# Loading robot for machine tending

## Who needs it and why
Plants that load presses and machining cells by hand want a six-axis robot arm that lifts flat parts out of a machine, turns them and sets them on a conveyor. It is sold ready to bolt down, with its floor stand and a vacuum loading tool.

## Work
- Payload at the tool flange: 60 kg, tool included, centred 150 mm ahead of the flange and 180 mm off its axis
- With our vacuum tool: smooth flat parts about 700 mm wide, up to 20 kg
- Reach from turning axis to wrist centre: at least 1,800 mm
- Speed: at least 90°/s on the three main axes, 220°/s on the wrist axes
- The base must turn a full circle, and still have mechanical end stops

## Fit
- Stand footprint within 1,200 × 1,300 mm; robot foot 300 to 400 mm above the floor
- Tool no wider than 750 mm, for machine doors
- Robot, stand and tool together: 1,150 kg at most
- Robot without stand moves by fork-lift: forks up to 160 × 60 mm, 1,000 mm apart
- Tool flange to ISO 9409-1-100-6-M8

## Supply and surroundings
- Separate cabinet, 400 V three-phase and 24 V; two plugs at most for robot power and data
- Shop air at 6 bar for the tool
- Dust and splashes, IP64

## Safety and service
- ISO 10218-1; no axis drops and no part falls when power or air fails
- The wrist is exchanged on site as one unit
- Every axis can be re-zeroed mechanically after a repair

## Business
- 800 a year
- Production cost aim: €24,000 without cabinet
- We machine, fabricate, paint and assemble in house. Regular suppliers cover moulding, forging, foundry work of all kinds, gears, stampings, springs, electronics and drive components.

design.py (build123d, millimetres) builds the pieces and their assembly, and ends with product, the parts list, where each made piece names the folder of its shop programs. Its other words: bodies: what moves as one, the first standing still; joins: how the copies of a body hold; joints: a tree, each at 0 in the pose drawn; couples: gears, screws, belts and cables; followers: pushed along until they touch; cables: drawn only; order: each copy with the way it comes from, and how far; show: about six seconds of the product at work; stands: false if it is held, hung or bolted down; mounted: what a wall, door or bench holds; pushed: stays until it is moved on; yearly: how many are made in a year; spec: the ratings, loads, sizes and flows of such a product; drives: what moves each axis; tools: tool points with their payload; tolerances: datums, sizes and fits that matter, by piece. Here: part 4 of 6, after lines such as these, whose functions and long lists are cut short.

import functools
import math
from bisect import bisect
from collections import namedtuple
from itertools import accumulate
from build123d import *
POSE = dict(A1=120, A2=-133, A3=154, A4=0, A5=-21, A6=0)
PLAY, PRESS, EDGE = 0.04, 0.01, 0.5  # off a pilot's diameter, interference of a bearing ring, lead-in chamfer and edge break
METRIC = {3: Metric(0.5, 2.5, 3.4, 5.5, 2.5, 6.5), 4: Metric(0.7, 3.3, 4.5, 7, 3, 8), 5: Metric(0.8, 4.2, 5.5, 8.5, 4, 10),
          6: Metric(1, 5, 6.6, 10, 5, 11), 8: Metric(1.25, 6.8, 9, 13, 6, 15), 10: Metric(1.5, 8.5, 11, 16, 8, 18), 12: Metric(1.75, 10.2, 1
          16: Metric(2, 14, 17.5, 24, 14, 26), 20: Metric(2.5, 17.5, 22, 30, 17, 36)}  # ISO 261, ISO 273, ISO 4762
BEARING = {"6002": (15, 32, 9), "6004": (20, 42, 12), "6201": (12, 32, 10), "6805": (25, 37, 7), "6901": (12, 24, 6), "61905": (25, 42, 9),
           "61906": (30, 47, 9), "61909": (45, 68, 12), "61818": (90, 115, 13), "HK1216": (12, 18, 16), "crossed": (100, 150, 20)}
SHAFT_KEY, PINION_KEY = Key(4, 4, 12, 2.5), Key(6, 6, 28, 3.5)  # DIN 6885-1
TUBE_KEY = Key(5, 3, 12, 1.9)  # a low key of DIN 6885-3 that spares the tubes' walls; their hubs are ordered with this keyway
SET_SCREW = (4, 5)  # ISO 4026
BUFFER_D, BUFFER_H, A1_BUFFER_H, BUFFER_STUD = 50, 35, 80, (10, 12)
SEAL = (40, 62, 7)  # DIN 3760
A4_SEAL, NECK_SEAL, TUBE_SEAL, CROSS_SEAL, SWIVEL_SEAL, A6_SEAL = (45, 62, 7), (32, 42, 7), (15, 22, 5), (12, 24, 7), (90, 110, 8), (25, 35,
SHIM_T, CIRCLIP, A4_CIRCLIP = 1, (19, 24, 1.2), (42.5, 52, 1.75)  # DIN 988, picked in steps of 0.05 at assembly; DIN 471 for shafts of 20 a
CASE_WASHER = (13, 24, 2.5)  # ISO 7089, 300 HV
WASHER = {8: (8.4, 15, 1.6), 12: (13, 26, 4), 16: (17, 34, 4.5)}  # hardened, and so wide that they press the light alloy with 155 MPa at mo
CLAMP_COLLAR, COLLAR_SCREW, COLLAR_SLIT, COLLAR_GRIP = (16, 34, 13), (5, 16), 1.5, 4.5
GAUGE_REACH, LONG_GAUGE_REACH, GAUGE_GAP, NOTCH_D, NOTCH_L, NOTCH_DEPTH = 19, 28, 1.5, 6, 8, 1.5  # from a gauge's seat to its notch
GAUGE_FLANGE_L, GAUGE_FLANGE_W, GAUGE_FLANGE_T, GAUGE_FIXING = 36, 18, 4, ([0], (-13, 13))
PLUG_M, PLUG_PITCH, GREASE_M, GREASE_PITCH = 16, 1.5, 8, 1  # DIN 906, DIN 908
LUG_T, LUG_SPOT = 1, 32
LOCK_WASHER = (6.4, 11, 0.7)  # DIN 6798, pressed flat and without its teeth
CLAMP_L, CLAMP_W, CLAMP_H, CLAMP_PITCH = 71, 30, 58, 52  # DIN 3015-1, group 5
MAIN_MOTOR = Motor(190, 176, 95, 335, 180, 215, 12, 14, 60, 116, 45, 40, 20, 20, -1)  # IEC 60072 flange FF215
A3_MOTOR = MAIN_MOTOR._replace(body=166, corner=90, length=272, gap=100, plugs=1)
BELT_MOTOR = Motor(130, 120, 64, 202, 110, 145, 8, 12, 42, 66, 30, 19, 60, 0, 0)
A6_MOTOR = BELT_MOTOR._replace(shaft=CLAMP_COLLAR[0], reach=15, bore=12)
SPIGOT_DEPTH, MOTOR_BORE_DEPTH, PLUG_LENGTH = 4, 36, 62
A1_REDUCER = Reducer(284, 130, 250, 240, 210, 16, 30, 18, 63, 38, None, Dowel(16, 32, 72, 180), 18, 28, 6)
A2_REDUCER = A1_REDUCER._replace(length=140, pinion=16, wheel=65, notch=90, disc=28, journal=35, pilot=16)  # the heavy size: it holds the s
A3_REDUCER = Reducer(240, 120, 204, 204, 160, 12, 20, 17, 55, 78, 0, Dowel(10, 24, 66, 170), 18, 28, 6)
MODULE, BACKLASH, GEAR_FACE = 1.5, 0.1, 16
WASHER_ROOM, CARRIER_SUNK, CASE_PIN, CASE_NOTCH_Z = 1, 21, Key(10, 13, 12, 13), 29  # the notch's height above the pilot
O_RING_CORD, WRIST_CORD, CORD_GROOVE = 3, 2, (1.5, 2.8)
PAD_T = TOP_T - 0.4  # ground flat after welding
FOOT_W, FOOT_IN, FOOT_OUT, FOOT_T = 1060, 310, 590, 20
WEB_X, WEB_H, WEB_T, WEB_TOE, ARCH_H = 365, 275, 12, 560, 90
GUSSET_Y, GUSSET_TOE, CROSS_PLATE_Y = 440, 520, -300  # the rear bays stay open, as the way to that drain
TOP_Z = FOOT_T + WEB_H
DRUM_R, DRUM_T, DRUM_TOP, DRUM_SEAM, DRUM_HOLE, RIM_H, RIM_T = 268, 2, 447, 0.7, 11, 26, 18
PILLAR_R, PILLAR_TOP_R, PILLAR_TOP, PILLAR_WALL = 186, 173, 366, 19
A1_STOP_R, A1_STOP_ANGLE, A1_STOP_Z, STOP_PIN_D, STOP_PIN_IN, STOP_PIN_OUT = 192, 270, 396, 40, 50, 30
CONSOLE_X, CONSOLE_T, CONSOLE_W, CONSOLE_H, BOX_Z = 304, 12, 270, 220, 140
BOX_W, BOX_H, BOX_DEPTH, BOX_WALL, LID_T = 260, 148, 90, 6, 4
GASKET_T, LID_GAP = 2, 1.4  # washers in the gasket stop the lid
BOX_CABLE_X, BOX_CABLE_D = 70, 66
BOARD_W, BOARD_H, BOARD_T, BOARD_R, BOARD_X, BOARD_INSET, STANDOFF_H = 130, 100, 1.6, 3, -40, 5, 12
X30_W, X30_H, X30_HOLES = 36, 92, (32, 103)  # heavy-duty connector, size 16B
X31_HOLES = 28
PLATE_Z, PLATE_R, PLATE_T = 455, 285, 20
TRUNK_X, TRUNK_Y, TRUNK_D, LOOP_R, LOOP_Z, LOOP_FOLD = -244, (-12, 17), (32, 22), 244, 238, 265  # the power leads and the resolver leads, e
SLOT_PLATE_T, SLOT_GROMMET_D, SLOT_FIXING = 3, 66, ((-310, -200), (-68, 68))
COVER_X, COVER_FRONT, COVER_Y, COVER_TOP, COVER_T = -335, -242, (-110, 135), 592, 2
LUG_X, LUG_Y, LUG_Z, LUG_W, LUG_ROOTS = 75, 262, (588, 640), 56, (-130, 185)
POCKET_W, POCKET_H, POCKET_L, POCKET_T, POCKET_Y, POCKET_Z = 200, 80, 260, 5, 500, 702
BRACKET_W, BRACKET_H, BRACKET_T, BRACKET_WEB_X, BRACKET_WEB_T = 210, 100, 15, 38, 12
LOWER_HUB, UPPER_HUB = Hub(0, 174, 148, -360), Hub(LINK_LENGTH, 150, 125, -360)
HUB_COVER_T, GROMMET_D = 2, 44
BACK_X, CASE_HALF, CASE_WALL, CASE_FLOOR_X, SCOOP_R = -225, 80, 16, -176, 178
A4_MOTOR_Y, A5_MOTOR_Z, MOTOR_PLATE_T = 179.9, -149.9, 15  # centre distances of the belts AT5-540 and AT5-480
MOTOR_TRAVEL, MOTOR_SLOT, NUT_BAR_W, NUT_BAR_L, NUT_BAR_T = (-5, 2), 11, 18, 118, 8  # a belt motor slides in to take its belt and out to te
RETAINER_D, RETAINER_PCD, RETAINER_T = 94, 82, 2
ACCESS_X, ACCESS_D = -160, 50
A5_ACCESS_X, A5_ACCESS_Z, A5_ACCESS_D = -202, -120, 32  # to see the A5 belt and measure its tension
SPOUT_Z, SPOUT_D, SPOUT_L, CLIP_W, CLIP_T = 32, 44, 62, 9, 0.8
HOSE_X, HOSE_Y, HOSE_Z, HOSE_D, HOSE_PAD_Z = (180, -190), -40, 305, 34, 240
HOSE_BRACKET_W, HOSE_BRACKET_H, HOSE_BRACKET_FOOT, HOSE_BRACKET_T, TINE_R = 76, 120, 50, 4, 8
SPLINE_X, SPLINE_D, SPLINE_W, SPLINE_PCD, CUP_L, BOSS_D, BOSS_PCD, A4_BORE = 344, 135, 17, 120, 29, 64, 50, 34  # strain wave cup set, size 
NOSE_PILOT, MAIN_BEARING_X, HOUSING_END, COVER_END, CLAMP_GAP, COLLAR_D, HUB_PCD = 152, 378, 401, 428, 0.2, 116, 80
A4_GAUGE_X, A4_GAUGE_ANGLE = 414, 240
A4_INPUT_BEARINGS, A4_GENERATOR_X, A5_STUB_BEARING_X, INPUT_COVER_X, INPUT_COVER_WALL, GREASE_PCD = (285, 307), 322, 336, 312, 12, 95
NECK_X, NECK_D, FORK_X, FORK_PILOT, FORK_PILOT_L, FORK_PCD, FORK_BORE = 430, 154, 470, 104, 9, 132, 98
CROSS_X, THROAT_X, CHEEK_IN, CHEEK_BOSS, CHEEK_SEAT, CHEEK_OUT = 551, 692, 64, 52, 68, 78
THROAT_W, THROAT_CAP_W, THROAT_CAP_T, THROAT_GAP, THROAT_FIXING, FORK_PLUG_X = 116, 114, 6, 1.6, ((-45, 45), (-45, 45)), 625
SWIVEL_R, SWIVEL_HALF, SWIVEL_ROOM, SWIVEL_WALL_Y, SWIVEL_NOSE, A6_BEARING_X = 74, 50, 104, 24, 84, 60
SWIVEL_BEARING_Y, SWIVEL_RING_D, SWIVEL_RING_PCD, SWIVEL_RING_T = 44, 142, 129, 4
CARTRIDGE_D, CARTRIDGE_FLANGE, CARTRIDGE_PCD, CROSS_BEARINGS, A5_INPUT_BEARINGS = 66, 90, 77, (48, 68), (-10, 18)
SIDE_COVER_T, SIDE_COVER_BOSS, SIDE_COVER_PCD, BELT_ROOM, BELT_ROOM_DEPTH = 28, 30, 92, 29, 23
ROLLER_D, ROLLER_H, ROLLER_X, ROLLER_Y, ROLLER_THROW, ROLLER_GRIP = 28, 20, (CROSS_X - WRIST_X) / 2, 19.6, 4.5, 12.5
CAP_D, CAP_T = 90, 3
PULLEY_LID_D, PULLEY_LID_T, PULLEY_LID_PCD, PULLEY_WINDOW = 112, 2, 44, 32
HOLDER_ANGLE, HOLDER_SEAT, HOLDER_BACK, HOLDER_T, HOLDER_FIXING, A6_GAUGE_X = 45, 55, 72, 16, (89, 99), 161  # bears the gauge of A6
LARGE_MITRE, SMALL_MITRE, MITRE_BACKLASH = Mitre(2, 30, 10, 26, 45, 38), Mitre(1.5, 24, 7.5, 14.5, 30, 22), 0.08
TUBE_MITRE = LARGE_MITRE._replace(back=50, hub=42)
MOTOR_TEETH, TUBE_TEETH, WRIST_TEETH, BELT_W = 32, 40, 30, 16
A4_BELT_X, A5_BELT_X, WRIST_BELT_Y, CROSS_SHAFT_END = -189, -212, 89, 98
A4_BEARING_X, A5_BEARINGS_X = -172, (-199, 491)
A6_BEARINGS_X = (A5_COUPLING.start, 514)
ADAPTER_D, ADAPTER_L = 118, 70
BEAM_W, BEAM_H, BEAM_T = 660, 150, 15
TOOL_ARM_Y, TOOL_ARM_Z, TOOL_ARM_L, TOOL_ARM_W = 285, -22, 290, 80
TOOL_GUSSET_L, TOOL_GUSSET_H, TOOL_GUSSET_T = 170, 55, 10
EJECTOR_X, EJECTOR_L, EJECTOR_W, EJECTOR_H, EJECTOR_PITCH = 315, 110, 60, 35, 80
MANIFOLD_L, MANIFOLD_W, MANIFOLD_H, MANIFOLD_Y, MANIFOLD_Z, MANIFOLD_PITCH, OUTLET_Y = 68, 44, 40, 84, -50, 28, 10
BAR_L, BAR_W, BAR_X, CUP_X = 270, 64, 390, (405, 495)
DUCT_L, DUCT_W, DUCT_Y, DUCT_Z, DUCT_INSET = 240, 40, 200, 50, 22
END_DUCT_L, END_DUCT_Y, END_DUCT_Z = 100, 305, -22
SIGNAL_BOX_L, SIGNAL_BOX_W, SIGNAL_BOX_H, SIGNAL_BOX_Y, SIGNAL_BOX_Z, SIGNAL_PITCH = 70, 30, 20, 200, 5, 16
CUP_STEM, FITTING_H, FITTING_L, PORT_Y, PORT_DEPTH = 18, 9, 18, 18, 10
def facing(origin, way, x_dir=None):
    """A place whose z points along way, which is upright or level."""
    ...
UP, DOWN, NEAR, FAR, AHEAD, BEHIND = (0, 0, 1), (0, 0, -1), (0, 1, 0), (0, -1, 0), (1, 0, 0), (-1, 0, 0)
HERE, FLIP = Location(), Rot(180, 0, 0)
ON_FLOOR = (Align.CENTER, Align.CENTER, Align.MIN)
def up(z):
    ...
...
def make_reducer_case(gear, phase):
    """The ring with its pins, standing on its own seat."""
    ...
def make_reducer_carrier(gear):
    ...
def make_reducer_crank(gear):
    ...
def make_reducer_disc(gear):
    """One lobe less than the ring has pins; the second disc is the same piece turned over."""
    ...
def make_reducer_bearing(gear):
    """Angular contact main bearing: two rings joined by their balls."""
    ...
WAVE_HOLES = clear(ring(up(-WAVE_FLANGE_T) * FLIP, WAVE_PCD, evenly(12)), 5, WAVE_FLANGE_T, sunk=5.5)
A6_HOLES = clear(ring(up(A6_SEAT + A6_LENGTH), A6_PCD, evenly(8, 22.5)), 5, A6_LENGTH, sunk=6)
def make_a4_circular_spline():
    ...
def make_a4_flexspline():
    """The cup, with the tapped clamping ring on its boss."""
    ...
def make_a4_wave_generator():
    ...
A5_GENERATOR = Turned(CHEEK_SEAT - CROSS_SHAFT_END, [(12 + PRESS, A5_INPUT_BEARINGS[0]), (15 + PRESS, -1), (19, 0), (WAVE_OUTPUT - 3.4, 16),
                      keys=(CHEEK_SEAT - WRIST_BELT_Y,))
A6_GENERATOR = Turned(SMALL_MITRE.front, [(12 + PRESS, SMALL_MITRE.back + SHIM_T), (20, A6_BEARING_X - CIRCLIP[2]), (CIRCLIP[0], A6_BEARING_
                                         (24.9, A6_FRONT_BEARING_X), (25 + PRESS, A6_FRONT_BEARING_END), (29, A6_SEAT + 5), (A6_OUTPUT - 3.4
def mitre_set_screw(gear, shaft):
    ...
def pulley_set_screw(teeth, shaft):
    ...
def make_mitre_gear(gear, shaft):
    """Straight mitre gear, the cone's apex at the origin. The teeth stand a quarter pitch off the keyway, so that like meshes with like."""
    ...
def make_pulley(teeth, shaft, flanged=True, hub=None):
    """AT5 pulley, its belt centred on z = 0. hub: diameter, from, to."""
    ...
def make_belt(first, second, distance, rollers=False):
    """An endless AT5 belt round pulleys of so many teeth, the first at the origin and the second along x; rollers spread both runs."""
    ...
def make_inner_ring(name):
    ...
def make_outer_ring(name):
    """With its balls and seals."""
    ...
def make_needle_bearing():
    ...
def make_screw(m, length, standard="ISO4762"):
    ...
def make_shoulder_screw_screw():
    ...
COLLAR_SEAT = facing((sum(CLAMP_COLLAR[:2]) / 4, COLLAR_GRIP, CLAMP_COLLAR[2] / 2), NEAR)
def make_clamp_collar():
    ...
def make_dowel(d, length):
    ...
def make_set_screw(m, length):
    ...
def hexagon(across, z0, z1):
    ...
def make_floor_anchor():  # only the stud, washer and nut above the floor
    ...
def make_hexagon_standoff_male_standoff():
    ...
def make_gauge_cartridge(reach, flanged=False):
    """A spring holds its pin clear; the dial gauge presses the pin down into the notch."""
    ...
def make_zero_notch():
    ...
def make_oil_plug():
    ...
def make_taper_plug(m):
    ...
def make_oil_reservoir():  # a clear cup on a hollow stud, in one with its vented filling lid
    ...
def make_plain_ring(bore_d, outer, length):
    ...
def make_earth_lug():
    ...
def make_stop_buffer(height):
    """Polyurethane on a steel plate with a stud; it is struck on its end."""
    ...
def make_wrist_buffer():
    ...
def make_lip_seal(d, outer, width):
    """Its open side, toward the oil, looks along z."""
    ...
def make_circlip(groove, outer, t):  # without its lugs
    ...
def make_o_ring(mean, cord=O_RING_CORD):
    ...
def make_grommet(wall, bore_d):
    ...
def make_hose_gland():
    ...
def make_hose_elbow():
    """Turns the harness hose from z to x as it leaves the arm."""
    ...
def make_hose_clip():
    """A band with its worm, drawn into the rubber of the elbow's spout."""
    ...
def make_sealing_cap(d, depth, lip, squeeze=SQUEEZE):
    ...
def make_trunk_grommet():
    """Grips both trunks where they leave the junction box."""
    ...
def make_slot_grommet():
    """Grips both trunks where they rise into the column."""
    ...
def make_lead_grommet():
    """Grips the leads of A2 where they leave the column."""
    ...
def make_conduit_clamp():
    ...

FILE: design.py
def make_air_manifold():
    """Holds the end of the tool hose and parts its air between the two ejectors; the signal lead leaves at its side."""
    port = Pos(0, 0, MANIFOLD_L - MANIFOLD_W / 2) * ALONG
    with BuildPart() as manifold:
        add(plate(centred(MANIFOLD_H, MANIFOLD_W, 3), MANIFOLD_L))
        cut(port * tube(HOSE_D, 0, 0, MANIFOLD_H), port * tube(HOSE_D - 2, 0, -8, 0), *[port * Pos(0, y) * tube(10, 0, -MANIFOLD_H, 0) for y in both(OUTLET_Y)])
        cut(facing((0, 0, MANIFOLD_L - MANIFOLD_W / 2), NEAR) * tube(6, 0, MANIFOLD_W / 2 - 3, MANIFOLD_W))
        drill(MANIFOLD_THREADS)
    return manifold.part


def make_motor_connector():
    with BuildPart() as housing:
        add(plate(centred(X30_HOLES[0] + 12, X30_HOLES[1] + 14, 4), 5, (METRIC[4].clear, grid(HERE, both(X30_HOLES[0] / 2), both(X30_HOLES[1] / 2)))))
        extrude(outline(centred(X30_W + 7, X30_H, 4)), amount=29)
        extrude(outline(centred(X30_W - 2, X30_H - 8, 2)), amount=-20)
        extrude(up(12) * outline(centred(X30_W, X30_H - 7, 2)), amount=17, mode=Mode.SUBTRACT)
    return housing.part


def make_data_connector():
    with BuildPart() as housing:
        add(plate(centred(X31_HOLES + 8, X31_HOLES + 8, 3), 5, (METRIC[4].clear, grid(HERE, both(X31_HOLES / 2), both(X31_HOLES / 2)))))
        add([tube(23, 19, 5, 24), tube(20, 0, -14, 0)])
    return housing.part


@functools.cache
def make_cable_duct(length):
    """Slotted duct along y, its floor on z = 0."""
    with BuildPart() as duct:
        Box(DUCT_W, length, 25, align=ON_FLOOR)
        with Locations(up(2)):
            Box(DUCT_W - 4, length, 21, align=ON_FLOOR, mode=Mode.SUBTRACT)
        with Locations(up(8)), GridLocations(0, 15, 1, (length - 10) // 15):
            Box(DUCT_W, 5, 20, align=ON_FLOOR, mode=Mode.SUBTRACT)
        drill(clear(grid(up(2), [0], both(length / 2 - DUCT_INSET)), 6, 2, sunk=0, above=25)._replace(sink=14))
    return duct.part


@functools.cache
def make_ejector():
    """Air and signal come in behind, and a push-in port for each cup looks ahead."""
    with BuildPart() as ejector:
        add(plate(centred(EJECTOR_L, EJECTOR_W, 4), EJECTOR_H, (METRIC[8].clear, EJECTOR_FIXING)))
        for d, y, way in ((10, 0, BEHIND), (5, PORT_Y, BEHIND), (6, 0, AHEAD), (6, -PORT_Y, AHEAD)):
            cut(facing((way[0] * EJECTOR_L / 2, y, CUP_STEM - BEAM_T + FITTING_H), way) * tube(d, 0, -PORT_DEPTH, 0))
    return ejector.part


def make_signal_box():
    with BuildPart() as box:
        add(plate(centred(SIGNAL_BOX_W, SIGNAL_BOX_L, 4), SIGNAL_BOX_H, (METRIC[5].clear, grid(HERE, *SIGNAL_BOX_FIXING))))
        add([facing((-SIGNAL_BOX_W / 2, k * SIGNAL_PITCH, SIGNAL_BOX_H / 2), BEHIND) * tube(12, 5, 0, PORT_DEPTH) for k in (-1, 0, 1)])
    return box.part


@functools.cache
def make_cup_fitting():
    outlet = facing((0, 0, FITTING_H), BEHIND)
    with BuildPart() as fitting:
        add([tube(6, 0, -5, 0), hexagon(10, 0, 3), tube(9, 0, 3, FITTING_H), outlet * tube(11, 0, -6, FITTING_L)])
        cut(tube(3, 0, -5, FITTING_H), outlet * tube(4, 0, -2, FITTING_L), outlet * tube(6, 0, FITTING_L - PORT_DEPTH, FITTING_L))
    return fitting.part

@functools.cache
def make_vacuum_cup():
    with BuildPart() as cup:
        add([spun((0, CUP_STEM), (6, CUP_STEM), (6, -22), (14, -24), (40, -38), (40, -40), (37, -40), (12, -29), (0, -29)), hexagon(19, -8, 0)])
        cut(tube(5, 0, -30, CUP_STEM), tube(6, 0, CUP_STEM - 7, CUP_STEM))
    return cup.part


# ================================================================ where every copy stands
HALF_TURN = [HERE, Rot(0, 0, 180)]
BOX = BASE * CONSOLE
STRAPS = [BASE * Rot(0, 0, a) for a in both(90)]
LID, BOARD = BOX * up(BOX_DEPTH + LID_GAP), BOX * Pos(BOARD_X, 0, BOX_WALL + STANDOFF_H)
REDUCERS = (A1_REDUCER, A2_REDUCER, A3_REDUCER)
JOINTS = [COLUMN * JOINT_1, COLUMN * JOINT_2, ARM * JOINT_3]
SEATS = [BASE * SEAT_1, LINK * SEAT_2, LINK * SEAT_3]
MOTORS = [at * up(gear.wall) for at, gear in zip(JOINTS, REDUCERS)] + [ARM * BACK_FACE * at * up(MOTOR_PLATE_T) for at in WRIST_MOTORS.values()]
MOTOR_TYPES = (MAIN_MOTOR, MAIN_MOTOR, A3_MOTOR, BELT_MOTOR, BELT_MOTOR, A6_MOTOR)
EARTHS = heads(BOX, BOX_EARTH_HOLE) + heads(LINK, LINK_EARTH)
ELBOW = ARM * HARNESS_HOLES[NEAR].at * Rot(0, 0, -58)
SPOUT, COLLAR = ELBOW * up(SPOUT_Z) * ALONG, MOTORS[5] * up(EDGE - A6_MOTOR.reach)
SHAFTS, NOSE = ARM * SHAFT_LINE, SWIVEL * ALONG
A4_COVER, HOLDER = SHAFTS * Rot(0, 0, A4_GAUGE_ANGLE), NOSE * Rot(0, 0, HOLDER_ANGLE) * facing((0, -HOLDER_T / 2, 0), NEAR)
A4_WAVE, A5_WAVE = SHAFTS * up(SPLINE_X), FORK * WRIST_NEAR * up(CHEEK_SEAT) * FLIP
CROSS_SHAFTS = [FORK * at for at in (CROSS_NEAR, CROSS_FAR, WRIST_FAR)]
A6_INPUT, TUBE_END = NOSE * Rot(0, 0, -POSE["A5"]), SHAFTS * up(CROSS_X) * FLIP
KEYED = [(SHAFTS, A6_SHAFT), (SHAFTS, A6_STUB), *zip(CROSS_SHAFTS, (A5_CROSS_SHAFT, A6_CROSS_SHAFT, A6_CROSS_SHAFT)), (A5_WAVE, A5_GENERATOR), (A6_INPUT, A6_GENERATOR)]
WRIST_PULLEYS = [f"{name}-{k}" for name in ("Wrist pulley", "Plain wrist pulley") for k in (1, 2)]  # the flanges of one pulley guide each belt
HUBS = {  # pulleys and gears with their set screws
    "A4 tube pulley-1": (SHAFTS * up(A4_BELT_X), pulley_set_screw(TUBE_TEETH, 45)),
    "A5 tube pulley-1": (SHAFTS * up(A5_BELT_X), pulley_set_screw(TUBE_TEETH, 25)),
    **{f"Motor pulley-{k + 1}": (MOTORS[k + 3] * up(BACK_X - MOTOR_PLATE_T - x), pulley_set_screw(MOTOR_TEETH, BELT_MOTOR.shaft)) for k, x in enumerate((A4_BELT_X, A5_BELT_X))},
    **{copy: (at * up(WRIST_BELT_Y), pulley_set_screw(WRIST_TEETH, 12)) for copy, at in zip(WRIST_PULLEYS, (*CROSS_SHAFTS, FORK * WRIST_NEAR))},
    "A5 tube gear-1": (TUBE_END, mitre_set_screw(TUBE_MITRE, 30)),
    "A5 cross gear-1": (CROSS_SHAFTS[0], mitre_set_screw(LARGE_MITRE, 12)),
    **{f"A6 mitre gear-{k + 1}": (at, mitre_set_screw(SMALL_MITRE, 12)) for k, at in enumerate((TUBE_END, *CROSS_SHAFTS[1:], A6_INPUT))},
}
SIDE_COVERS = [FORK * at for at in CHEEKS.values()]
ROLLERS = [p for holes in ROLLER_THREADS.values() for p in heads(FORK, holes)]
BEAM = TOOL * ALONG * up(ADAPTER_L)
TOOL_ARMS = [TOOL * Pos(ADAPTER_L + BEAM_T, y, TOOL_ARM_Z) for y in both(TOOL_ARM_Y)]
BARS = [TOOL * Pos(BAR_X, y, TOOL_ARM_Z - EJECTOR_H - BEAM_T) for y in both(TOOL_ARM_Y)]


def hubs(name):
    return [at for copy, (at, _) in HUBS.items() if copy.startswith(name)]


def pin_phase(k):
    """How the ring's pins stand to its screws."""
    x = Plane(SEATS[k].inverse() * JOINTS[k]).x_dir
    return math.degrees(math.atan2(x.Y, x.X))


AT = {
    # pedestal
    "Pedestal foot": HALF_TURN,
    "Pedestal web": [facing((x - WEB_T / 2, 0, FOOT_T), AHEAD, NEAR) for x in (-WEB_X, 0, WEB_X)],
    "Pedestal cross plate": [facing((x + WEB_T / 2, CROSS_PLATE_Y + WEB_T, FOOT_T), FAR, AHEAD) for x in (-WEB_X, 0)],
    "Pedestal gusset": [turn * facing((0, y + WEB_T / 2, FOOT_T), FAR, AHEAD) for turn in HALF_TURN for y in both(GUSSET_Y)],
    "Pedestal top": [up(TOP_Z)],
    "Pedestal bolt": heads(up(TOP_Z), TOP_THREAD),
    "Pedestal pad": [BASE * up(-PAD_T)],
    "Floor anchor": [turn * at for turn in HALF_TURN for at in ANCHORS],
    "Foot pin": heads(BASE, FOOT_PINS, -20),
    # base
    "Base": [BASE],
    "Foot bolt": heads(BASE, FOOT_HOLES),
    "Trailing stop": [BASE * up(PILLAR_TOP) * Rot(0, 0, A1_STOP_ANGLE)],
    "Front drum half": [BASE],
    "Rear drum half": [BASE * HALF_TURN[1]],
    "Drum screw": heads(BASE, DRUM_THREADS, DRUM_T),
    "Drum strap": STRAPS,
    "Strap screw": [p for at in STRAPS for p in heads(at, STRAP_THREADS, DRUM_T)],
    "Console": [BASE * CONSOLE_FACE],
    "Console screw": heads(BASE, HEEL_THREADS, CONSOLE_T),
    "Trunk grommet": [BOX * Pos(BOX_CABLE_X, 0)],
    "Junction box": [BOX],
    "Box screw": heads(BOX, BOX_HOLES),
    "Board standoff": heads(BOX, STANDOFF_THREADS),
    "Converter board": [BOARD],
    "Board screw": heads(BOX, STANDOFF_THREADS, STANDOFF_H + BOARD_T),
    "Earth lug": EARTHS,
    "Toothed washer": [at * up(LUG_T) for at in EARTHS],
    "Earth screw": [at * up(LUG_T + LOCK_WASHER[2]) for at in EARTHS],
    "Lid gasket": [BOX * up(BOX_DEPTH)],
    "Lid spacer": heads(BOX, LID_THREADS),
    "Junction box lid": [LID],
    "Lid screw": heads(BOX, LID_THREADS, LID_GAP + LID_T),
    "Motor connector": [LID * Pos(BOX_CABLE_X, 0, LID_T)],
    "Data connector": [LID * X31_PLACE],
    "Connector screw": heads(LID, X30_THREADS, 5) + heads(LID, X31_THREADS, 5),
    # main joints
    "A1 reducer case": [SEATS[0]],
    "A1 reducer carrier": [JOINTS[0]],
    "A1 reducer crank": [JOINTS[0] * at for at in crank_places(A1_REDUCER)],
    "A1 reducer disc": [JOINTS[0] * at for at in disc_places(A1_REDUCER)],
    "A1 reducer bearing": [JOINTS[0] * up(z) for z in main_bearing_z(A1_REDUCER)],
    "A2 reducer case": [SEATS[1]],
    "A2 reducer carrier": [JOINTS[1]],
    "A2 reducer crank": [JOINTS[1] * at for at in crank_places(A2_REDUCER)],
    "A2 reducer disc": [JOINTS[1] * at for at in disc_places(A2_REDUCER)],
    "A2 reducer bearing": [JOINTS[1] * up(z) for z in main_bearing_z(A2_REDUCER)],
    "A3 reducer case": [SEATS[2]],
    "A3 reducer carrier": [JOINTS[2]],
    "A3 reducer crank": [JOINTS[2] * at for at in crank_places(A3_REDUCER)],
    "A3 reducer disc": [JOINTS[2] * at for at in disc_places(A3_REDUCER)],
    "A3 reducer bearing": [JOINTS[2] * up(z) for z in main_bearing_z(A3_REDUCER)],
    "Carrier O-ring": [at * up(-0.4 * O_RING_CORD) for at in JOINTS[:2]],
    "Case O-ring": [at * up(0.4 * O_RING_CORD) for at in SEATS[:2]],
    "A3 carrier O-ring": [JOINTS[2] * up(-0.4 * O_RING_CORD)],
    "A3 case O-ring": [SEATS[2] * up(0.4 * O_RING_CORD)],
    "Case screw": [p for at, gear, lift in zip(SEATS, REDUCERS, (0, CASE_WASHER[2], CASE_WASHER[2])) for p in heads(HERE, case_holes(at, gear), lift)],
    "Case washer": [p for at, gear in zip(SEATS[1:], REDUCERS[1:]) for p in heads(HERE, case_holes(at, gear))],
    "Case pin": [p for at, gear in zip(SEATS[1:], REDUCERS[1:]) for p in heads(HERE, case_pin_hole(at, gear), -12)],
    "Carrier washer": [p for at in JOINTS[:2] for p in heads(HERE, carrier_holes(at, A1_REDUCER))],
    "A3 carrier washer": heads(HERE, carrier_holes(JOINTS[2], A3_REDUCER)),
    "Carrier dowel": [p for at in JOINTS[:2] for p in heads(HERE, carrier_dowel_hole(at, A1_REDUCER), -A1_REDUCER.dowel.length / 2)],
    "A3 carrier dowel": heads(HERE, carrier_dowel_hole(JOINTS[2], A3_REDUCER), -A3_REDUCER.dowel.length / 2),
    "Carrier screw": [p for at in JOINTS[:2] for p in heads(HERE, carrier_holes(at, A1_REDUCER), WASHER[16][2])],
    "A3 carrier screw": heads(HERE, carrier_holes(JOINTS[2], A3_REDUCER), WASHER[12][2]),
    "Oil plug": [drain_hole(at, gear).places[0] for at, gear in zip(SEATS, REDUCERS)] + heads(COLUMN, A2_FILLER),
    "Filler plug": [p for frame, holes in ((COLUMN, [A1_FILLER]), (ARM, [A3_FILLER]), (FORK, FORK_OIL_HOLES), (SWIVEL, SWIVEL_OIL_HOLES)) for hole in holes for p in heads(frame, hole, -1)],
    "Oil reservoir": heads(COLUMN, A1_RISER),
    "Motor shaft seal": [at * up(-SPIGOT_DEPTH) * FLIP for at in MOTORS[:3]],
    "A1 pinion": JOINTS[:1],
    "A2 pinion": JOINTS[1:2],
    "A3 pinion": JOINTS[2:],
    "Pinion key": [at * key_places(pinion_blank(gear))[0] for at, gear in zip(JOINTS, REDUCERS)],
    "Pinion screw": [at * up(-GEAR_FACE) * FLIP for at in JOINTS[:2]],
    "A3 pinion screw": [JOINTS[2] * up(-GEAR_FACE) * FLIP],
    "Main motor housing": MOTORS[:2],
    "Main motor cap": MOTORS[:2],
    "Main motor stator": MOTORS[:2],
    "Main motor rotor": MOTORS[:2],
    "Main motor brake": MOTORS[:2],
    "Main motor resolver": MOTORS[:2],
    "Main motor bearing": [at * up(z) for at in MOTORS[:2] for z in (0, motor_stack(MAIN_MOTOR)[2])],
    "A3 motor housing": MOTORS[2:3],
    "A3 motor cap": MOTORS[2:3],
    "A3 motor stator": MOTORS[2:3],
    "A3 motor rotor": MOTORS[2:3],
    "A3 motor brake": MOTORS[2:3],
    "A3 motor resolver": MOTORS[2:3],
    "A3 motor bearing": [at * up(z) for at in MOTORS[2:3] for z in (0, motor_stack(A3_MOTOR)[2])],
    "Wrist motor housing": MOTORS[3:5],
    "Wrist motor cap": MOTORS[3:5],
    "Wrist motor stator": MOTORS[3:5],
    "Wrist motor rotor": MOTORS[3:5],
    "Wrist motor brake": MOTORS[3:5],
    "Wrist motor resolver": MOTORS[3:5],
    "Wrist motor bearing": [at * up(z) for at in MOTORS[3:5] for z in (0, motor_stack(BELT_MOTOR)[2])],
    "A6 motor housing": MOTORS[5:],
    "A6 motor cap": MOTORS[5:],
    "A6 motor stator": MOTORS[5:],
    "A6 motor rotor": MOTORS[5:],
    "A6 motor brake": MOTORS[5:],
    "A6 motor resolver": MOTORS[5:],
    "A6 motor bearing": [at * up(z) for at in MOTORS[5:] for z in (0, motor_stack(A6_MOTOR)[2])],
    "Main motor screw": [p for at in MOTORS[:3] for p in heads(HERE, motor_holes(at, MAIN_MOTOR, 0), MAIN_MOTOR.plate)],
    "Wrist motor screw": [p for at in MOTORS[3:5] for p in heads(HERE, motor_holes(at, BELT_MOTOR, 0), BELT_MOTOR.plate)],
    "A6 motor screw": heads(HERE, motor_holes(MOTORS[5], A6_MOTOR, 0), A6_MOTOR.plate),
    "Nut bar": [p for at in MOTORS[3:5] for p in grid(at * up(-MOTOR_PLATE_T - NUT_BAR_T), MOTOR_SCREW_OFFSETS, [0])],
    "Keeper screw": heads(ARM * BACK_FACE, KEEPER_THREADS),
    "Power plug": [at * sockets(m)[0] for at, m in zip(MOTORS, MOTOR_TYPES)],
    "Resolver plug": [at * sockets(m)[1] for at, m in zip(MOTORS, MOTOR_TYPES)],
    # column
    "Rotating column": [COLUMN],
    "Slot plate": [COLUMN * up(PLATE_Z - SLOT_PLATE_T)],
    "Slot plate screw": heads(COLUMN, SLOT_THREADS, SLOT_PLATE_T),
    "Slot grommet": [COLUMN * Pos(TRUNK_X, 0, PLATE_Z - SLOT_PLATE_T)],
    "Lead grommet": [COLUMN * A2_LEAD_PASSAGE.at],
    "Conduit clamp": [COLUMN * COLUMN_CLAMP, ARM * ARM_CLAMP],
    "Clamp screw": heads(COLUMN, COLUMN_CLAMP_THREADS, CLAMP_H) + heads(ARM, ARM_CLAMP_THREADS, CLAMP_H),
    "Harness cover": [COLUMN],
    "Harness cover screw": heads(COLUMN, COVER_THREADS, COVER_T),
    "Pocket plate": [COLUMN * turn * facing((0, LUG_Y, sum(LUG_Z) / 2), NEAR) for turn in HALF_TURN],
    "Pocket web": [COLUMN * turn * facing((x - BRACKET_WEB_T / 2, 0, 0), AHEAD, NEAR) for turn in HALF_TURN for x in both(BRACKET_WEB_X)],
    "Fork pocket": [COLUMN * turn * Pos(0, POCKET_Y, POCKET_Z) for turn in HALF_TURN],
    "Pocket bolt": [p for holes in LUG_THREADS.values() for p in heads(COLUMN, holes, BRACKET_T)],
    "Stop buffer": heads(COLUMN, A2_STOP_THREADS) + heads(LINK, A3_STOP_THREADS),
    "A1 buffer": heads(BASE, A1_STOP_THREADS),
    "Hold-down screw": heads(COLUMN, HOLD_DOWN_THREADS),
    "Stop pin": [COLUMN * STOP_PIN_SOCKET.at],
    "Stop pin screw": [COLUMN * STOP_PIN_SOCKET.at * up(STOP_PIN.inside[0][1])],
    "Gauge cartridge": heads(COLUMN, A2_GAUGE) + heads(ARM, A3_GAUGE) + heads(FORK, FORK_GAUGE) + heads(HOLDER, A6_GAUGE),
    "Long gauge cartridge": heads(COLUMN, A1_GAUGE) + heads(A4_COVER, A4_GAUGE),
    "Gauge screw": heads(COLUMN, A1_GAUGE_THREADS, GAUGE_FLANGE_T) + heads(A4_COVER, A4_GAUGE_THREADS, GAUGE_FLANGE_T),
    "Zero notch": heads(BASE * CONSOLE_FACE, A1_NOTCH) + heads(SHAFTS, A4_NOTCH) + heads(SWIVEL, A5_NOTCH) + heads(NOSE, A6_NOTCH),
    # link arm
    "Link arm": [LINK],
    "Lower hub cover": [LINK * HUB_FACES[LOWER_HUB]],
    "Upper hub cover": [LINK * HUB_FACES[UPPER_HUB]],
    "Hub cover screw": [p for holes in HUB_COVER_THREADS.values() for p in heads(LINK, holes, HUB_COVER_T)],
    "Hub grommet": [LINK * at for at in HUB_FACES.values()],
    # arm
    "Arm": [ARM],
    "Motor plate": [ARM * BACK_FACE],
    "Motor plate pin": heads(ARM, BACK_PINS, -10),
    "Motor plate screw": heads(ARM * BACK_FACE, PLATE_HOLES),
    "Belt access cap": [ARM * ACCESS_HOLE.at],
    "A5 access cap": [ARM * A5_ACCESS_HOLE.at],
    "Hose gland": [ARM * HARNESS_HOLES[FAR].at],
    "Hose elbow": [ELBOW],
    "Hose clip": [SPOUT * up(SPOUT_L - CLIP_W - 3) * Rot(0, 0, 90)],
    "Hose bracket": [ARM * at for at in HOSE_BRACKETS],
    "Hose bracket screw": heads(ARM, HOSE_THREADS, HOSE_BRACKET_T),
    "Hose grommet": [ARM * at * up(HOSE_Z - HOSE_PAD_Z) * ALONG for at in HOSE_BRACKETS],
    "A4 drive tube": [SHAFTS],
    "A5 drive tube": [SHAFTS],
    "A6 drive shaft": [SHAFTS],
    "Clamp collar": [COLLAR],
    "Collar screw": [COLLAR * COLLAR_SEAT],
    "A4 stub shaft": [SHAFTS],
    "A5 stub shaft": [SHAFTS],
    "A6 stub shaft": [SHAFTS],
    "Tube key": [SHAFTS * key for shaft in (A4_TUBE, A4_STUB, A5_TUBE, A5_STUB) for key in key_places(shaft)],
    "Shaft key": [at * key for at, shaft in KEYED for key in key_places(shaft)],
    "Set screw": [at * hole.places[0] * up(SET_SCREW[1] + 0.5 - hole.depth) for at, hole in HUBS.values()],
    "A4 tube pulley": hubs("A4 tube pulley"),
    "A5 tube pulley": hubs("A5 tube pulley"),
    "Motor pulley": hubs("Motor pulley"),
    "A4 belt": [SHAFTS * up(A4_BELT_X) * Rot(0, 0, -90)],
    "A5 belt": [SHAFTS * up(A5_BELT_X) * Rot(0, 0, 180)],
    "A4 tube bearing inner ring": [SHAFTS * up(A4_BEARING_X)],
    "A4 tube bearing outer ring": [SHAFTS * up(A4_BEARING_X)],
    "A4 tube shim": [SHAFTS * up(A4_TUBE.outside[0][1] - SHIM_T)],
    "Bearing retainer": [ARM * RETAINER_FACE],
    "Retainer screw": heads(ARM, RETAINER_THREADS, RETAINER_T),
    "A5 rear bearing inner ring": [SHAFTS * up(A5_BEARINGS_X[0])],
    "A5 rear bearing outer ring": [SHAFTS * up(A5_BEARINGS_X[0])],
    "A5 front bearing inner ring": [SHAFTS * up(A5_BEARINGS_X[1])],
    "A5 front bearing outer ring": [SHAFTS * up(A5_BEARINGS_X[1])],
    "Needle bearing": [SHAFTS * up(A6_BEARINGS_X[0])],
    "A6 shaft bearing inner ring": [SHAFTS * up(A6_BEARINGS_X[1])],
    "A6 shaft bearing outer ring": [SHAFTS * up(A6_BEARINGS_X[1])],
    "A6 shaft seal": [SHAFTS * up(A5_STUB.inside[1][1])],
    # wrist
    "Wrist housing": [SHAFTS],
    "Wrist housing screw": heads(A4_COVER, BEARING_COVER_HOLES[0]),
    "A4 reducer housing": [A4_WAVE],
    "A4 reducer output": [A4_WAVE],
    "A4 wave generator": [A4_WAVE],
    "A4 input cover": [SHAFTS],
    "Grease plug": heads(SHAFTS, GREASE_PORTS, -1),
    "A4 input seal": [SHAFTS * up(A4_INPUT_ENDS[0] + 1.5)],
    "A4 input bearing inner ring": [SHAFTS * up(x) for x in A4_INPUT_BEARINGS],
    "A4 input bearing outer ring": [SHAFTS * up(x) for x in A4_INPUT_BEARINGS],
    "A4 circlip": [SHAFTS * up(A4_INPUT_BEARINGS[0] - A4_CIRCLIP[2])],
    "A5 stub bearing inner ring": [SHAFTS * up(A5_STUB_BEARING_X)],
    "A5 stub bearing outer ring": [SHAFTS * up(A5_STUB_BEARING_X)],
    "Spline screw": heads(SHAFTS, INPUT_COVER_HOLES),
    "A4 hub": [SHAFTS],
    "A4 hub screw": heads(SHAFTS, A4_HUB_HOLES),
    "A4 main bearing inner ring": [SHAFTS * up(MAIN_BEARING_X)],
    "A4 main bearing outer ring": [SHAFTS * up(MAIN_BEARING_X)],
    "A4 bearing cover": [A4_COVER],
    "Bearing cover screw": heads(A4_COVER, BEARING_COVER_HOLES[1]),
    "Wrist neck": [SHAFTS],

    "Neck screw": heads(SHAFTS, NECK_OUTPUT_HOLES, WASHER[8][2]) + heads(SHAFTS, NECK_FORK_HOLES),
    "Neck washer": heads(SHAFTS, NECK_OUTPUT_HOLES),
    "Neck O-ring": [SHAFTS * up(NECK.groove[1])],
    "Neck seal": [SHAFTS * up(NECK.inside[0][1])],
    "Wrist fork": [FORK],
    "Throat cap": [FORK * THROAT * up(THROAT_GAP)],
    "Throat gasket": [FORK * THROAT],
    "Throat spacer": heads(FORK, THROAT_CAP_THREADS),
    "Throat screw": heads(FORK, THROAT_CAP_THREADS, THROAT_GAP + THROAT_CAP_T),
    "Wrist buffer": heads(FORK, THROAT_THREADS),
    "A5 tube gear": hubs("A5 tube gear"),
    "A5 cross gear": hubs("A5 cross gear"),
    "A6 mitre gear": hubs("A6 mitre gear"),
    "Tube gear shim": [TUBE_END * up(TUBE_MITRE.back)],
    "Gear shim": [CROSS_SHAFTS[0] * up(LARGE_MITRE.back)] + [at * up(SMALL_MITRE.back) for at in (*CROSS_SHAFTS[1:], TUBE_END, A6_INPUT)],
    "Bearing cartridge": CROSS_SHAFTS[:2],
    "Cartridge screw": [p for at in CROSS_SHAFTS[:2] for p in heads(at, CARTRIDGE_HOLES)],
    "Cartridge O-ring": [at * up(CARTRIDGE.groove[1]) for at in CROSS_SHAFTS[:2]],
    "Cross shaft seal": [at * up(CROSS_BEARINGS[1] - 1.5) * FLIP for at in CROSS_SHAFTS],
    "A5 cross shaft": CROSS_SHAFTS[:1],
    "A6 cross shaft": CROSS_SHAFTS[1:],
    "Cross bearing inner ring": [at * up(z) for at in CROSS_SHAFTS for z in CROSS_BEARINGS],
    "Cross bearing outer ring": [at * up(z) for at in CROSS_SHAFTS for z in CROSS_BEARINGS],
    "Wrist pulley": hubs("Wrist pulley"),
    "Plain wrist pulley": hubs("Plain wrist pulley"),
    "Wrist belt": [FORK * facing((CROSS_X, way[1] * WRIST_BELT_Y, 0), way, AHEAD) for way in (NEAR, FAR)],
    "Tension roller": ROLLERS,
    "Roller screw": [at * up(ROLLER_GRIP) for at in ROLLERS],
    "A5 reducer housing": [A5_WAVE],
    "A5 reducer output": [A5_WAVE * Rot(0, 0, -POSE["A5"])],
    "A5 wave generator": [A5_WAVE],
    "A5 input bearing inner ring": [A5_WAVE * up(z) for z in A5_INPUT_BEARINGS],
    "A5 input bearing outer ring": [A5_WAVE * up(z) for z in A5_INPUT_BEARINGS],
    "Trunnion": CROSS_SHAFTS[2:],
    "Reducer flange screw": heads(A5_WAVE, WAVE_HOLES) + heads(CROSS_SHAFTS[2], TRUNNION_HOLES),
    "Swivel housing": [SWIVEL],
    "Swivel screw": heads(SWIVEL, SWIVEL_HOLES, WASHER[8][2]),
    "Swivel washer": heads(SWIVEL, SWIVEL_HOLES),
    "Swivel seal": [SWIVEL * SWIVEL_SEAL_SEAT.at * up(-0.5) * FLIP],
    "Gauge holder": [HOLDER],
    "Holder screw": heads(HOLDER, HOLDER_HOLES),
    "Swivel bearing inner ring": [CROSS_SHAFTS[2] * up(SWIVEL_BEARING_Y - BEARING["61818"][2])],
    "Swivel bearing outer ring": [CROSS_SHAFTS[2] * up(SWIVEL_BEARING_Y - BEARING["61818"][2])],
    "Swivel clamp ring": [SWIVEL * SWIVEL_RING_SEAT.at * up(CLAMP_GAP)],
    "Clamp ring screw": heads(SWIVEL, SWIVEL_RING_THREADS, CLAMP_GAP + SWIVEL_RING_T),
    "A6 input bearing inner ring": [NOSE * up(A6_BEARING_X)],
    "A6 input bearing outer ring": [NOSE * up(A6_BEARING_X)],
    "A6 front bearing inner ring": [NOSE * up(A6_FRONT_BEARING_X)],
    "A6 front bearing outer ring": [NOSE * up(A6_FRONT_BEARING_X)],
    "A6 circlip": [NOSE * up(A6_BEARING_X - CIRCLIP[2])],
    "A6 bearing sleeve": [NOSE],
    "A6 input seal": [NOSE * up(A6_SLEEVE.start + A6_SEAL[2] + 2) * FLIP],
    "A6 reducer housing": [NOSE],
    "A6 reducer output": [NOSE],
    "A6 wave generator": [A6_INPUT],
    "A6 reducer screw": heads(NOSE, A6_HOLES),
    "Side cover": SIDE_COVERS,
    "Side cover screw": [p for at in SIDE_COVERS for p in heads(at, SIDE_COVER_HOLES)],
    "Pulley lid": [at * up(SIDE_COVER_BOSS) for at in SIDE_COVERS],
    "Pulley lid screw": [p for at in SIDE_COVERS for p in heads(at, PULLEY_LID_THREADS, PULLEY_LID_T)],
    "Wrist cap": [at * CAP_PLACE for at in SIDE_COVERS],
    "Cap screw": [p for at in SIDE_COVERS for p in heads(at, CAP_HOLES, CAP_T)],
    "Tool flange": [NOSE],
    "Flange screw": heads(NOSE, FLANGE_HOLES),
    # tool
    "Flange pin": heads(NOSE, FLANGE_PIN_HOLE, -8),
    "Tool adapter": [TOOL * ALONG],
    "Tool beam": [BEAM],
    "Tool screw": heads(BEAM * up(BEAM_T) * FLIP, BEAM_HOLES),
    "Tool arm": TOOL_ARMS,
    "Tool gusset": [at * facing((0, TOOL_GUSSET_T / 2, BEAM_T), FAR, AHEAD) for at in TOOL_ARMS],
    "Cable duct": [BEAM * at for at in DUCTS[DUCT_L]],
    "End duct": [BEAM * at for at in DUCTS[END_DUCT_L]],
    "Duct screw": heads(BEAM, DUCT_THREADS, 2),
    "Air manifold": [BEAM * Pos(MANIFOLD_Z, -MANIFOLD_Y) * FLIP],
    "Manifold screw": heads(BEAM, MANIFOLD_HOLES),
    "Signal box": [BEAM * SIGNAL_BOX],
    "Signal box screw": heads(BEAM, SIGNAL_BOX_THREADS, SIGNAL_BOX_H),
    "Vacuum ejector": [TOOL * Pos(EJECTOR_X, y, TOOL_ARM_Z - EJECTOR_H) for y in both(TOOL_ARM_Y)],
    "Cup bar": BARS,
    "Bar screw": [p * up(-BEAM_T) * FLIP for at in BARS for p in heads(at, BAR_HOLES)],
    "Vacuum cup": [p * up(-BEAM_T) for at in BARS for p in heads(at, CUP_THREADS)],
    "Cup fitting": [p * up(CUP_STEM - BEAM_T) for at in BARS for p in heads(at, CUP_THREADS)],
}


def placed(piece, name):
    return [at * piece for at in AT[name]]


if __name__ == "__main__":
    assembly = Compound(children=[
        *placed(make_pedestal_foot(), "Pedestal foot"),  # Pedestal foot
        *placed(make_pedestal_web(), "Pedestal web"),  # Pedestal web
        *placed(make_pedestal_cross_plate(), "Pedestal cross plate"),  # Pedestal cross plate
        *placed(make_pedestal_gusset(), "Pedestal gusset"),  # Pedestal gusset
        *placed(make_pedestal_top(), "Pedestal top"),  # Pedestal top
        *placed(make_screw(16, 25, "ISO4017"), "Pedestal bolt"),  # Pedestal bolt
        *placed(make_pedestal_pad(), "Pedestal pad"),  # Pedestal pad
        *placed(make_floor_anchor(), "Floor anchor"),  # Floor anchor
        *placed(make_dowel(16, 40), "Foot pin"),  # Foot pin
        *placed(make_base(), "Base"),  # Base
        *placed(make_screw(20, 55), "Foot bolt"),  # Foot bolt
        *placed(make_trailing_stop(), "Trailing stop"),  # Trailing stop
        *placed(make_front_drum_half(), "Front drum half"),  # Front drum half
        *placed(make_rear_drum_half(), "Rear drum half"),  # Rear drum half
        *placed(make_screw(8, 16, "ISO7380"), "Drum screw"),  # Drum screw
        *placed(make_drum_strap(), "Drum strap"),  # Drum strap
        *placed(make_screw(6, 6, "ISO7380"), "Strap screw"),  # Strap screw
        *placed(make_console(), "Console"),  # Console
        *placed(make_screw(8, 25), "Console screw"),  # Console screw
        *placed(make_trunk_grommet(), "Trunk grommet"),  # Trunk grommet
        *placed(make_junction_box(), "Junction box"),  # Junction box
        *placed(make_screw(6, 16), "Box screw"),  # Box screw
        *placed(make_hexagon_standoff_male_standoff(), "Board standoff"),  # Board standoff
        *placed(make_converter_board(), "Converter board"),  # Converter board
        *placed(make_screw(3, 6), "Board screw"),  # Board screw
        *placed(make_earth_lug(), "Earth lug"),  # Earth lug
        *placed(make_plain_ring(*LOCK_WASHER), "Toothed washer"),  # Toothed washer
        *placed(make_screw(6, 16), "Earth screw"),  # Earth screw
        *placed(make_lid_gasket(), "Lid gasket"),  # Lid gasket
        *placed(make_plain_ring(6.4, 12, LID_GAP), "Lid spacer"),  # Lid spacer
        *placed(make_junction_box_lid(), "Junction box lid"),  # Junction box lid
        *placed(make_screw(5, 16), "Lid screw"),  # Lid screw
        *placed(make_motor_connector(), "Motor connector"),  # Motor connector
        *placed(make_data_connector(), "Data connector"),  # Data connector
        *placed(make_screw(4, 10), "Connector screw"),  # Connector screw
        *placed(make_reducer_case(A1_REDUCER, pin_phase(0)), "A1 reducer case"),  # A1 reducer case
        *placed(make_reducer_carrier(A1_REDUCER), "A1 reducer carrier"),  # A1 reducer carrier
        *placed(make_reducer_crank(A1_REDUCER), "A1 reducer crank"),  # A1 reducer crank
        *placed(make_reducer_disc(A1_REDUCER), "A1 reducer disc"),  # A1 reducer disc
        *placed(make_reducer_bearing(A1_REDUCER), "A1 reducer bearing"),  # A1 reducer bearing
        *placed(make_reducer_case(A2_REDUCER, pin_phase(1)), "A2 reducer case"),  # A2 reducer case
        *placed(make_reducer_carrier(A2_REDUCER), "A2 reducer carrier"),  # A2 reducer carrier
        *placed(make_reducer_crank(A2_REDUCER), "A2 reducer crank"),  # A2 reducer crank
        *placed(make_reducer_disc(A2_REDUCER), "A2 reducer disc"),  # A2 reducer disc
        *placed(make_reducer_bearing(A2_REDUCER), "A2 reducer bearing"),  # A2 reducer bearing
        *placed(make_reducer_case(A3_REDUCER, pin_phase(2)), "A3 reducer case"),  # A3 reducer case
        *placed(make_reducer_carrier(A3_REDUCER), "A3 reducer carrier"),  # A3 reducer carrier
        *placed(make_reducer_crank(A3_REDUCER), "A3 reducer crank"),  # A3 reducer crank
        *placed(make_reducer_disc(A3_REDUCER), "A3 reducer disc"),  # A3 reducer disc
        *placed(make_reducer_bearing(A3_REDUCER), "A3 reducer bearing"),  # A3 reducer bearing
        *placed(make_o_ring(A1_REDUCER.carrier - 6), "Carrier O-ring"),  # Carrier O-ring
        *placed(make_o_ring(A1_REDUCER.case_pcd - 28), "Case O-ring"),  # Case O-ring
        *placed(make_o_ring(A3_REDUCER.carrier - 6), "A3 carrier O-ring"),  # A3 carrier O-ring
        *placed(make_o_ring(A3_REDUCER.case_pcd - 28), "A3 case O-ring"),  # A3 case O-ring
        *placed(make_screw(12, 45), "Case screw"),  # Case screw
        *placed(make_plain_ring(*CASE_WASHER), "Case washer"),  # Case washer
        *placed(make_dowel(CASE_PIN.width, 24), "Case pin"),  # Case pin
        *placed(make_plain_ring(*WASHER[16]), "Carrier washer"),  # Carrier washer
        *placed(make_plain_ring(*WASHER[12]), "A3 carrier washer"),  # A3 carrier washer
        *placed(make_dowel(*A1_REDUCER.dowel[:2]), "Carrier dowel"),  # Carrier dowel
        *placed(make_dowel(*A3_REDUCER.dowel[:2]), "A3 carrier dowel"),  # A3 carrier dowel
        *placed(make_screw(16, 40), "Carrier screw"),  # Carrier screw
        *placed(make_screw(12, 80), "A3 carrier screw"),  # A3 carrier screw
        *placed(make_oil_plug(), "Oil plug"),  # Oil plug
        *placed(make_taper_plug(PLUG_M), "Filler plug"),  # Filler plug
        *placed(make_oil_reservoir(), "Oil reservoir"),  # Oil reservoir
        *placed(make_lip_seal(*SEAL), "Motor shaft seal"),  # Motor shaft seal
        *placed(make_a1_pinion(), "A1 pinion"),  # A1 pinion
        *placed(make_a2_pinion(), "A2 pinion"),  # A2 pinion
        *placed(make_a3_pinion(), "A3 pinion"),  # A3 pinion
        *placed(make_key(PINION_KEY), "Pinion key"),  # Pinion key
        *placed(make_screw(6, 80), "Pinion screw"),  # Pinion screw
        *placed(make_screw(6, 120), "A3 pinion screw"),  # A3 pinion screw
        *placed(make_motor_housing(MAIN_MOTOR), "Main motor housing"),  # Main motor housing
        *placed(make_motor_cap(MAIN_MOTOR), "Main motor cap"),  # Main motor cap
        *placed(make_motor_stator(MAIN_MOTOR), "Main motor stator"),  # Main motor stator
        *placed(make_motor_rotor(MAIN_MOTOR), "Main motor rotor"),  # Main motor rotor
        *placed(make_motor_brake(MAIN_MOTOR), "Main motor brake"),  # Main motor brake
        *placed(make_motor_resolver(MAIN_MOTOR), "Main motor resolver"),  # Main motor resolver
        *placed(make_motor_bearing(MAIN_MOTOR), "Main motor bearing"),  # Main motor bearing
        *placed(make_motor_housing(A3_MOTOR), "A3 motor housing"),  # A3 motor housing
        *placed(make_motor_cap(A3_MOTOR), "A3 motor cap"),  # A3 motor cap
        *placed(make_motor_stator(A3_MOTOR), "A3 motor stator"),  # A3 motor stator
        *placed(make_motor_rotor(A3_MOTOR), "A3 motor rotor"),  # A3 motor rotor
        *placed(make_motor_brake(A3_MOTOR), "A3 motor brake"),  # A3 motor brake
        *placed(make_motor_resolver(A3_MOTOR), "A3 motor resolver"),  # A3 motor resolver
        *placed(make_motor_bearing(A3_MOTOR), "A3 motor bearing"),  # A3 motor bearing
        *placed(make_motor_housing(BELT_MOTOR), "Wrist motor housing"),  # Wrist motor housing
        *placed(make_motor_cap(BELT_MOTOR), "Wrist motor cap"),  # Wrist motor cap
        *placed(make_motor_stator(BELT_MOTOR), "Wrist motor stator"),  # Wrist motor stator
        *placed(make_motor_rotor(BELT_MOTOR), "Wrist motor rotor"),  # Wrist motor rotor
        *placed(make_motor_brake(BELT_MOTOR), "Wrist motor brake"),  # Wrist motor brake
        *placed(make_motor_resolver(BELT_MOTOR), "Wrist motor resolver"),  # Wrist motor resolver
        *placed(make_motor_bearing(BELT_MOTOR), "Wrist motor bearing"),  # Wrist motor bearing
        *placed(make_motor_housing(A6_MOTOR), "A6 motor housing"),  # A6 motor housing
        *placed(make_motor_cap(A6_MOTOR), "A6 motor cap"),  # A6 motor cap
        *placed(make_motor_stator(A6_MOTOR), "A6 motor stator"),  # A6 motor stator
        *placed(make_motor_rotor(A6_MOTOR), "A6 motor rotor"),  # A6 motor rotor
        *placed(make_motor_brake(A6_MOTOR), "A6 motor brake"),  # A6 motor brake
        *placed(make_motor_resolver(A6_MOTOR), "A6 motor resolver"),  # A6 motor resolver
        *placed(make_motor_bearing(A6_MOTOR), "A6 motor bearing"),  # A6 motor bearing
        *placed(make_screw(12, 35), "Main motor screw"),  # Main motor screw
        *placed(make_screw(8, 35), "Wrist motor screw"),  # Wrist motor screw
        *placed(make_screw(8, 25), "A6 motor screw"),  # A6 motor screw
        *placed(make_nut_bar(), "Nut bar"),  # Nut bar
        *placed(make_shoulder_screw_screw(), "Keeper screw"),  # Keeper screw
        *placed(make_motor_plug(), "Power plug"),  # Power plug
        *placed(make_motor_plug(), "Resolver plug"),  # Resolver plug
        *placed(make_column(), "Rotating column"),  # Rotating column
        *placed(make_slot_plate(), "Slot plate"),  # Slot plate
        *placed(make_screw(6, 12, "ISO7380"), "Slot plate screw"),  # Slot plate screw
        *placed(make_slot_grommet(), "Slot grommet"),  # Slot grommet
        *placed(make_lead_grommet(), "Lead grommet"),  # Lead grommet
        *placed(make_conduit_clamp(), "Conduit clamp"),  # Conduit clamp
        *placed(make_screw(6, 70), "Clamp screw"),  # Clamp screw
        *placed(make_harness_cover(), "Harness cover"),  # Harness cover
        *placed(make_screw(6, 12, "ISO7380"), "Harness cover screw"),  # Harness cover screw
        *placed(make_pocket_plate(), "Pocket plate"),  # Pocket plate
        *placed(make_pocket_web(), "Pocket web"),  # Pocket web
        *placed(make_fork_pocket(), "Fork pocket"),  # Fork pocket
        *placed(make_screw(16, 40, "ISO4017"), "Pocket bolt"),  # Pocket bolt
        *placed(make_stop_buffer(BUFFER_H), "Stop buffer"),  # Stop buffer
        *placed(make_stop_buffer(A1_BUFFER_H), "A1 buffer"),  # A1 buffer
        *placed(make_screw(8, 16), "Hold-down screw"),  # Hold-down screw
        *placed(make_stop_pin(), "Stop pin"),  # Stop pin
        *placed(make_screw(12, 90), "Stop pin screw"),  # Stop pin screw
        *placed(make_gauge_cartridge(GAUGE_REACH), "Gauge cartridge"),  # Gauge cartridge
        *placed(make_gauge_cartridge(LONG_GAUGE_REACH, True), "Long gauge cartridge"),  # Long gauge cartridge
        *placed(make_screw(4, 12), "Gauge screw"),  # Gauge screw
        *placed(make_zero_notch(), "Zero notch"),  # Zero notch
        *placed(make_link_arm(), "Link arm"),  # Link arm
        *placed(make_lower_hub_cover(), "Lower hub cover"),  # Lower hub cover
        *placed(make_upper_hub_cover(), "Upper hub cover"),  # Upper hub cover
        *placed(make_screw(6, 12, "ISO7380"), "Hub cover screw"),  # Hub cover screw
        *placed(make_grommet(HUB_COVER_T, HOSE_D), "Hub grommet"),  # Hub grommet
        *placed(make_arm(), "Arm"),  # Arm
        *placed(make_motor_plate(), "Motor plate"),  # Motor plate
        *placed(make_dowel(6, 20), "Motor plate pin"),  # Motor plate pin
        *placed(make_screw(6, 20), "Motor plate screw"),  # Motor plate screw
        *placed(make_sealing_cap(ACCESS_D, 10, 3), "Belt access cap"),  # Belt access cap
        *placed(make_sealing_cap(A5_ACCESS_D, 10, 3), "A5 access cap"),  # A5 access cap
        *placed(make_hose_gland(), "Hose gland"),  # Hose gland
        *placed(make_hose_elbow(), "Hose elbow"),  # Hose elbow
        *placed(make_hose_clip(), "Hose clip"),  # Hose clip
        *placed(make_hose_bracket(), "Hose bracket"),  # Hose bracket
        *placed(make_screw(6, 16), "Hose bracket screw"),  # Hose bracket screw
        *placed(make_grommet(HOSE_BRACKET_T, HOSE_D + 2), "Hose grommet"),  # Hose grommet
        *placed(make_a4_drive_tube(), "A4 drive tube"),  # A4 drive tube
        *placed(make_a5_drive_tube(), "A5 drive tube"),  # A5 drive tube
        *placed(make_a6_drive_shaft(), "A6 drive shaft"),  # A6 drive shaft
        *placed(make_clamp_collar(), "Clamp collar"),  # Clamp collar
        *placed(make_screw(*COLLAR_SCREW), "Collar screw"),  # Collar screw
        *placed(make_a4_stub_shaft(), "A4 stub shaft"),  # A4 stub shaft
        *placed(make_a5_stub_shaft(), "A5 stub shaft"),  # A5 stub shaft
        *placed(make_a6_stub_shaft(), "A6 stub shaft"),  # A6 stub shaft
        *placed(make_key(TUBE_KEY), "Tube key"),  # Tube key
        *placed(make_key(SHAFT_KEY), "Shaft key"),  # Shaft key
        *placed(make_set_screw(*SET_SCREW), "Set screw"),  # Set screw
        *placed(make_pulley(TUBE_TEETH, 45, hub=(52, 0, A4_BEARING_X - A4_BELT_X)), "A4 tube pulley"),  # A4 tube pulley
        *placed(make_pulley(TUBE_TEETH, 25, hub=(28.6, 0, A5_BEARINGS_X[0] - A5_BELT_X)), "A5 tube pulley"),  # A5 tube pulley
        *placed(make_pulley(MOTOR_TEETH, BELT_MOTOR.shaft, False), "Motor pulley"),  # Motor pulley
        *placed(make_belt(TUBE_TEETH, MOTOR_TEETH, A4_MOTOR_Y), "A4 belt"),  # A4 belt
        *placed(make_belt(TUBE_TEETH, MOTOR_TEETH, -A5_MOTOR_Z), "A5 belt"),  # A5 belt
        *placed(make_inner_ring("61909"), "A4 tube bearing inner ring"),  # A4 tube bearing inner ring
        *placed(make_outer_ring("61909"), "A4 tube bearing outer ring"),  # A4 tube bearing outer ring
        *placed(make_plain_ring(45.1, 55, SHIM_T), "A4 tube shim"),  # A4 tube shim
        *placed(make_bearing_retainer(), "Bearing retainer"),  # Bearing retainer
        *placed(make_screw(5, 12, "ISO7380"), "Retainer screw"),  # Retainer screw
        *placed(make_inner_ring("6805"), "A5 rear bearing inner ring"),  # A5 rear bearing inner ring
        *placed(make_outer_ring("6805"), "A5 rear bearing outer ring"),  # A5 rear bearing outer ring
        *placed(make_inner_ring("61906"), "A5 front bearing inner ring"),  # A5 front bearing inner ring
        *placed(make_outer_ring("61906"), "A5 front bearing outer ring"),  # A5 front bearing outer ring
        *placed(make_needle_bearing(), "Needle bearing"),  # Needle bearing
        *placed(make_inner_ring("6901"), "A6 shaft bearing inner ring"),  # A6 shaft bearing inner ring
        *placed(make_outer_ring("6901"), "A6 shaft bearing outer ring"),  # A6 shaft bearing outer ring
        *placed(make_lip_seal(*TUBE_SEAL), "A6 shaft seal"),  # A6 shaft seal
        *placed(make_wrist_housing(), "Wrist housing"),  # Wrist housing
        *placed(make_screw(6, 65), "Wrist housing screw"),  # Wrist housing screw
        *placed(make_a4_circular_spline(), "A4 reducer housing"),  # A4 reducer housing
        *placed(make_a4_flexspline(), "A4 reducer output"),  # A4 reducer output
        *placed(make_a4_wave_generator(), "A4 wave generator"),  # A4 wave generator
        *placed(make_a4_input_cover(), "A4 input cover"),  # A4 input cover
        *placed(make_taper_plug(GREASE_M), "Grease plug"),  # Grease plug
        *placed(make_lip_seal(*A4_SEAL), "A4 input seal"),  # A4 input seal
        *placed(make_inner_ring("61909"), "A4 input bearing inner ring"),  # A4 input bearing inner ring
        *placed(make_outer_ring("61909"), "A4 input bearing outer ring"),  # A4 input bearing outer ring
        *placed(make_circlip(*A4_CIRCLIP), "A4 circlip"),  # A4 circlip
        *placed(make_inner_ring("6805"), "A5 stub bearing inner ring"),  # A5 stub bearing inner ring
        *placed(make_outer_ring("6805"), "A5 stub bearing outer ring"),  # A5 stub bearing outer ring
        *placed(make_screw(6, 45), "Spline screw"),  # Spline screw
        *placed(make_a4_hub(), "A4 hub"),  # A4 hub
        *placed(make_screw(8, 20), "A4 hub screw"),  # A4 hub screw
        *placed(make_inner_ring("crossed"), "A4 main bearing inner ring"),  # A4 main bearing inner ring
        *placed(make_outer_ring("crossed"), "A4 main bearing outer ring"),  # A4 main bearing outer ring
        *placed(make_a4_bearing_cover(), "A4 bearing cover"),  # A4 bearing cover
        *placed(make_screw(5, 30), "Bearing cover screw"),  # Bearing cover screw
        *placed(make_wrist_neck(), "Wrist neck"),  # Wrist neck
        *placed(make_screw(8, 40), "Neck screw"),  # Neck screw
        *placed(make_plain_ring(*WASHER[8]), "Neck washer"),  # Neck washer
        *placed(make_o_ring(FORK_PILOT - 1, WRIST_CORD), "Neck O-ring"),  # Neck O-ring
        *placed(make_lip_seal(*NECK_SEAL), "Neck seal"),  # Neck seal
        *placed(make_wrist_fork(), "Wrist fork"),  # Wrist fork
        *placed(make_throat_cap(), "Throat cap"),  # Throat cap
        *placed(make_throat_gasket(), "Throat gasket"),  # Throat gasket
        *placed(make_plain_ring(6.4, 12, THROAT_GAP), "Throat spacer"),  # Throat spacer
        *placed(make_screw(6, 20, "ISO7380"), "Throat screw"),  # Throat screw
        *placed(make_wrist_buffer(), "Wrist buffer"),  # Wrist buffer
        *placed(make_mitre_gear(TUBE_MITRE, 30), "A5 tube gear"),  # A5 tube gear
        *placed(make_mitre_gear(LARGE_MITRE, 12), "A5 cross gear"),  # A5 cross gear
        *placed(make_mitre_gear(SMALL_MITRE, 12), "A6 mitre gear"),  # A6 mitre gear
        *placed(make_plain_ring(30.1, 38, SHIM_T), "Tube gear shim"),  # Tube gear shim
        *placed(make_plain_ring(12.1, 18, SHIM_T), "Gear shim"),  # Gear shim
        *placed(make_bearing_cartridge(), "Bearing cartridge"),  # Bearing cartridge
        *placed(make_screw(5, 16), "Cartridge screw"),  # Cartridge screw
        *placed(make_o_ring(CARTRIDGE_D - 1, WRIST_CORD), "Cartridge O-ring"),  # Cartridge O-ring
        *placed(make_lip_seal(*CROSS_SEAL), "Cross shaft seal"),  # Cross shaft seal
        *placed(make_a5_cross_shaft(), "A5 cross shaft"),  # A5 cross shaft
        *placed(make_a6_cross_shaft(), "A6 cross shaft"),  # A6 cross shaft
        *placed(make_inner_ring("6201"), "Cross bearing inner ring"),  # Cross bearing inner ring
        *placed(make_outer_ring("6201"), "Cross bearing outer ring"),  # Cross bearing outer ring
        *placed(make_pulley(WRIST_TEETH, 12, hub=(18, CHEEK_OUT - WRIST_BELT_Y, 0)), "Wrist pulley"),  # Wrist pulley
        *placed(make_pulley(WRIST_TEETH, 12, False, (18, CHEEK_OUT - WRIST_BELT_Y, 0)), "Plain wrist pulley"),  # Plain wrist pulley
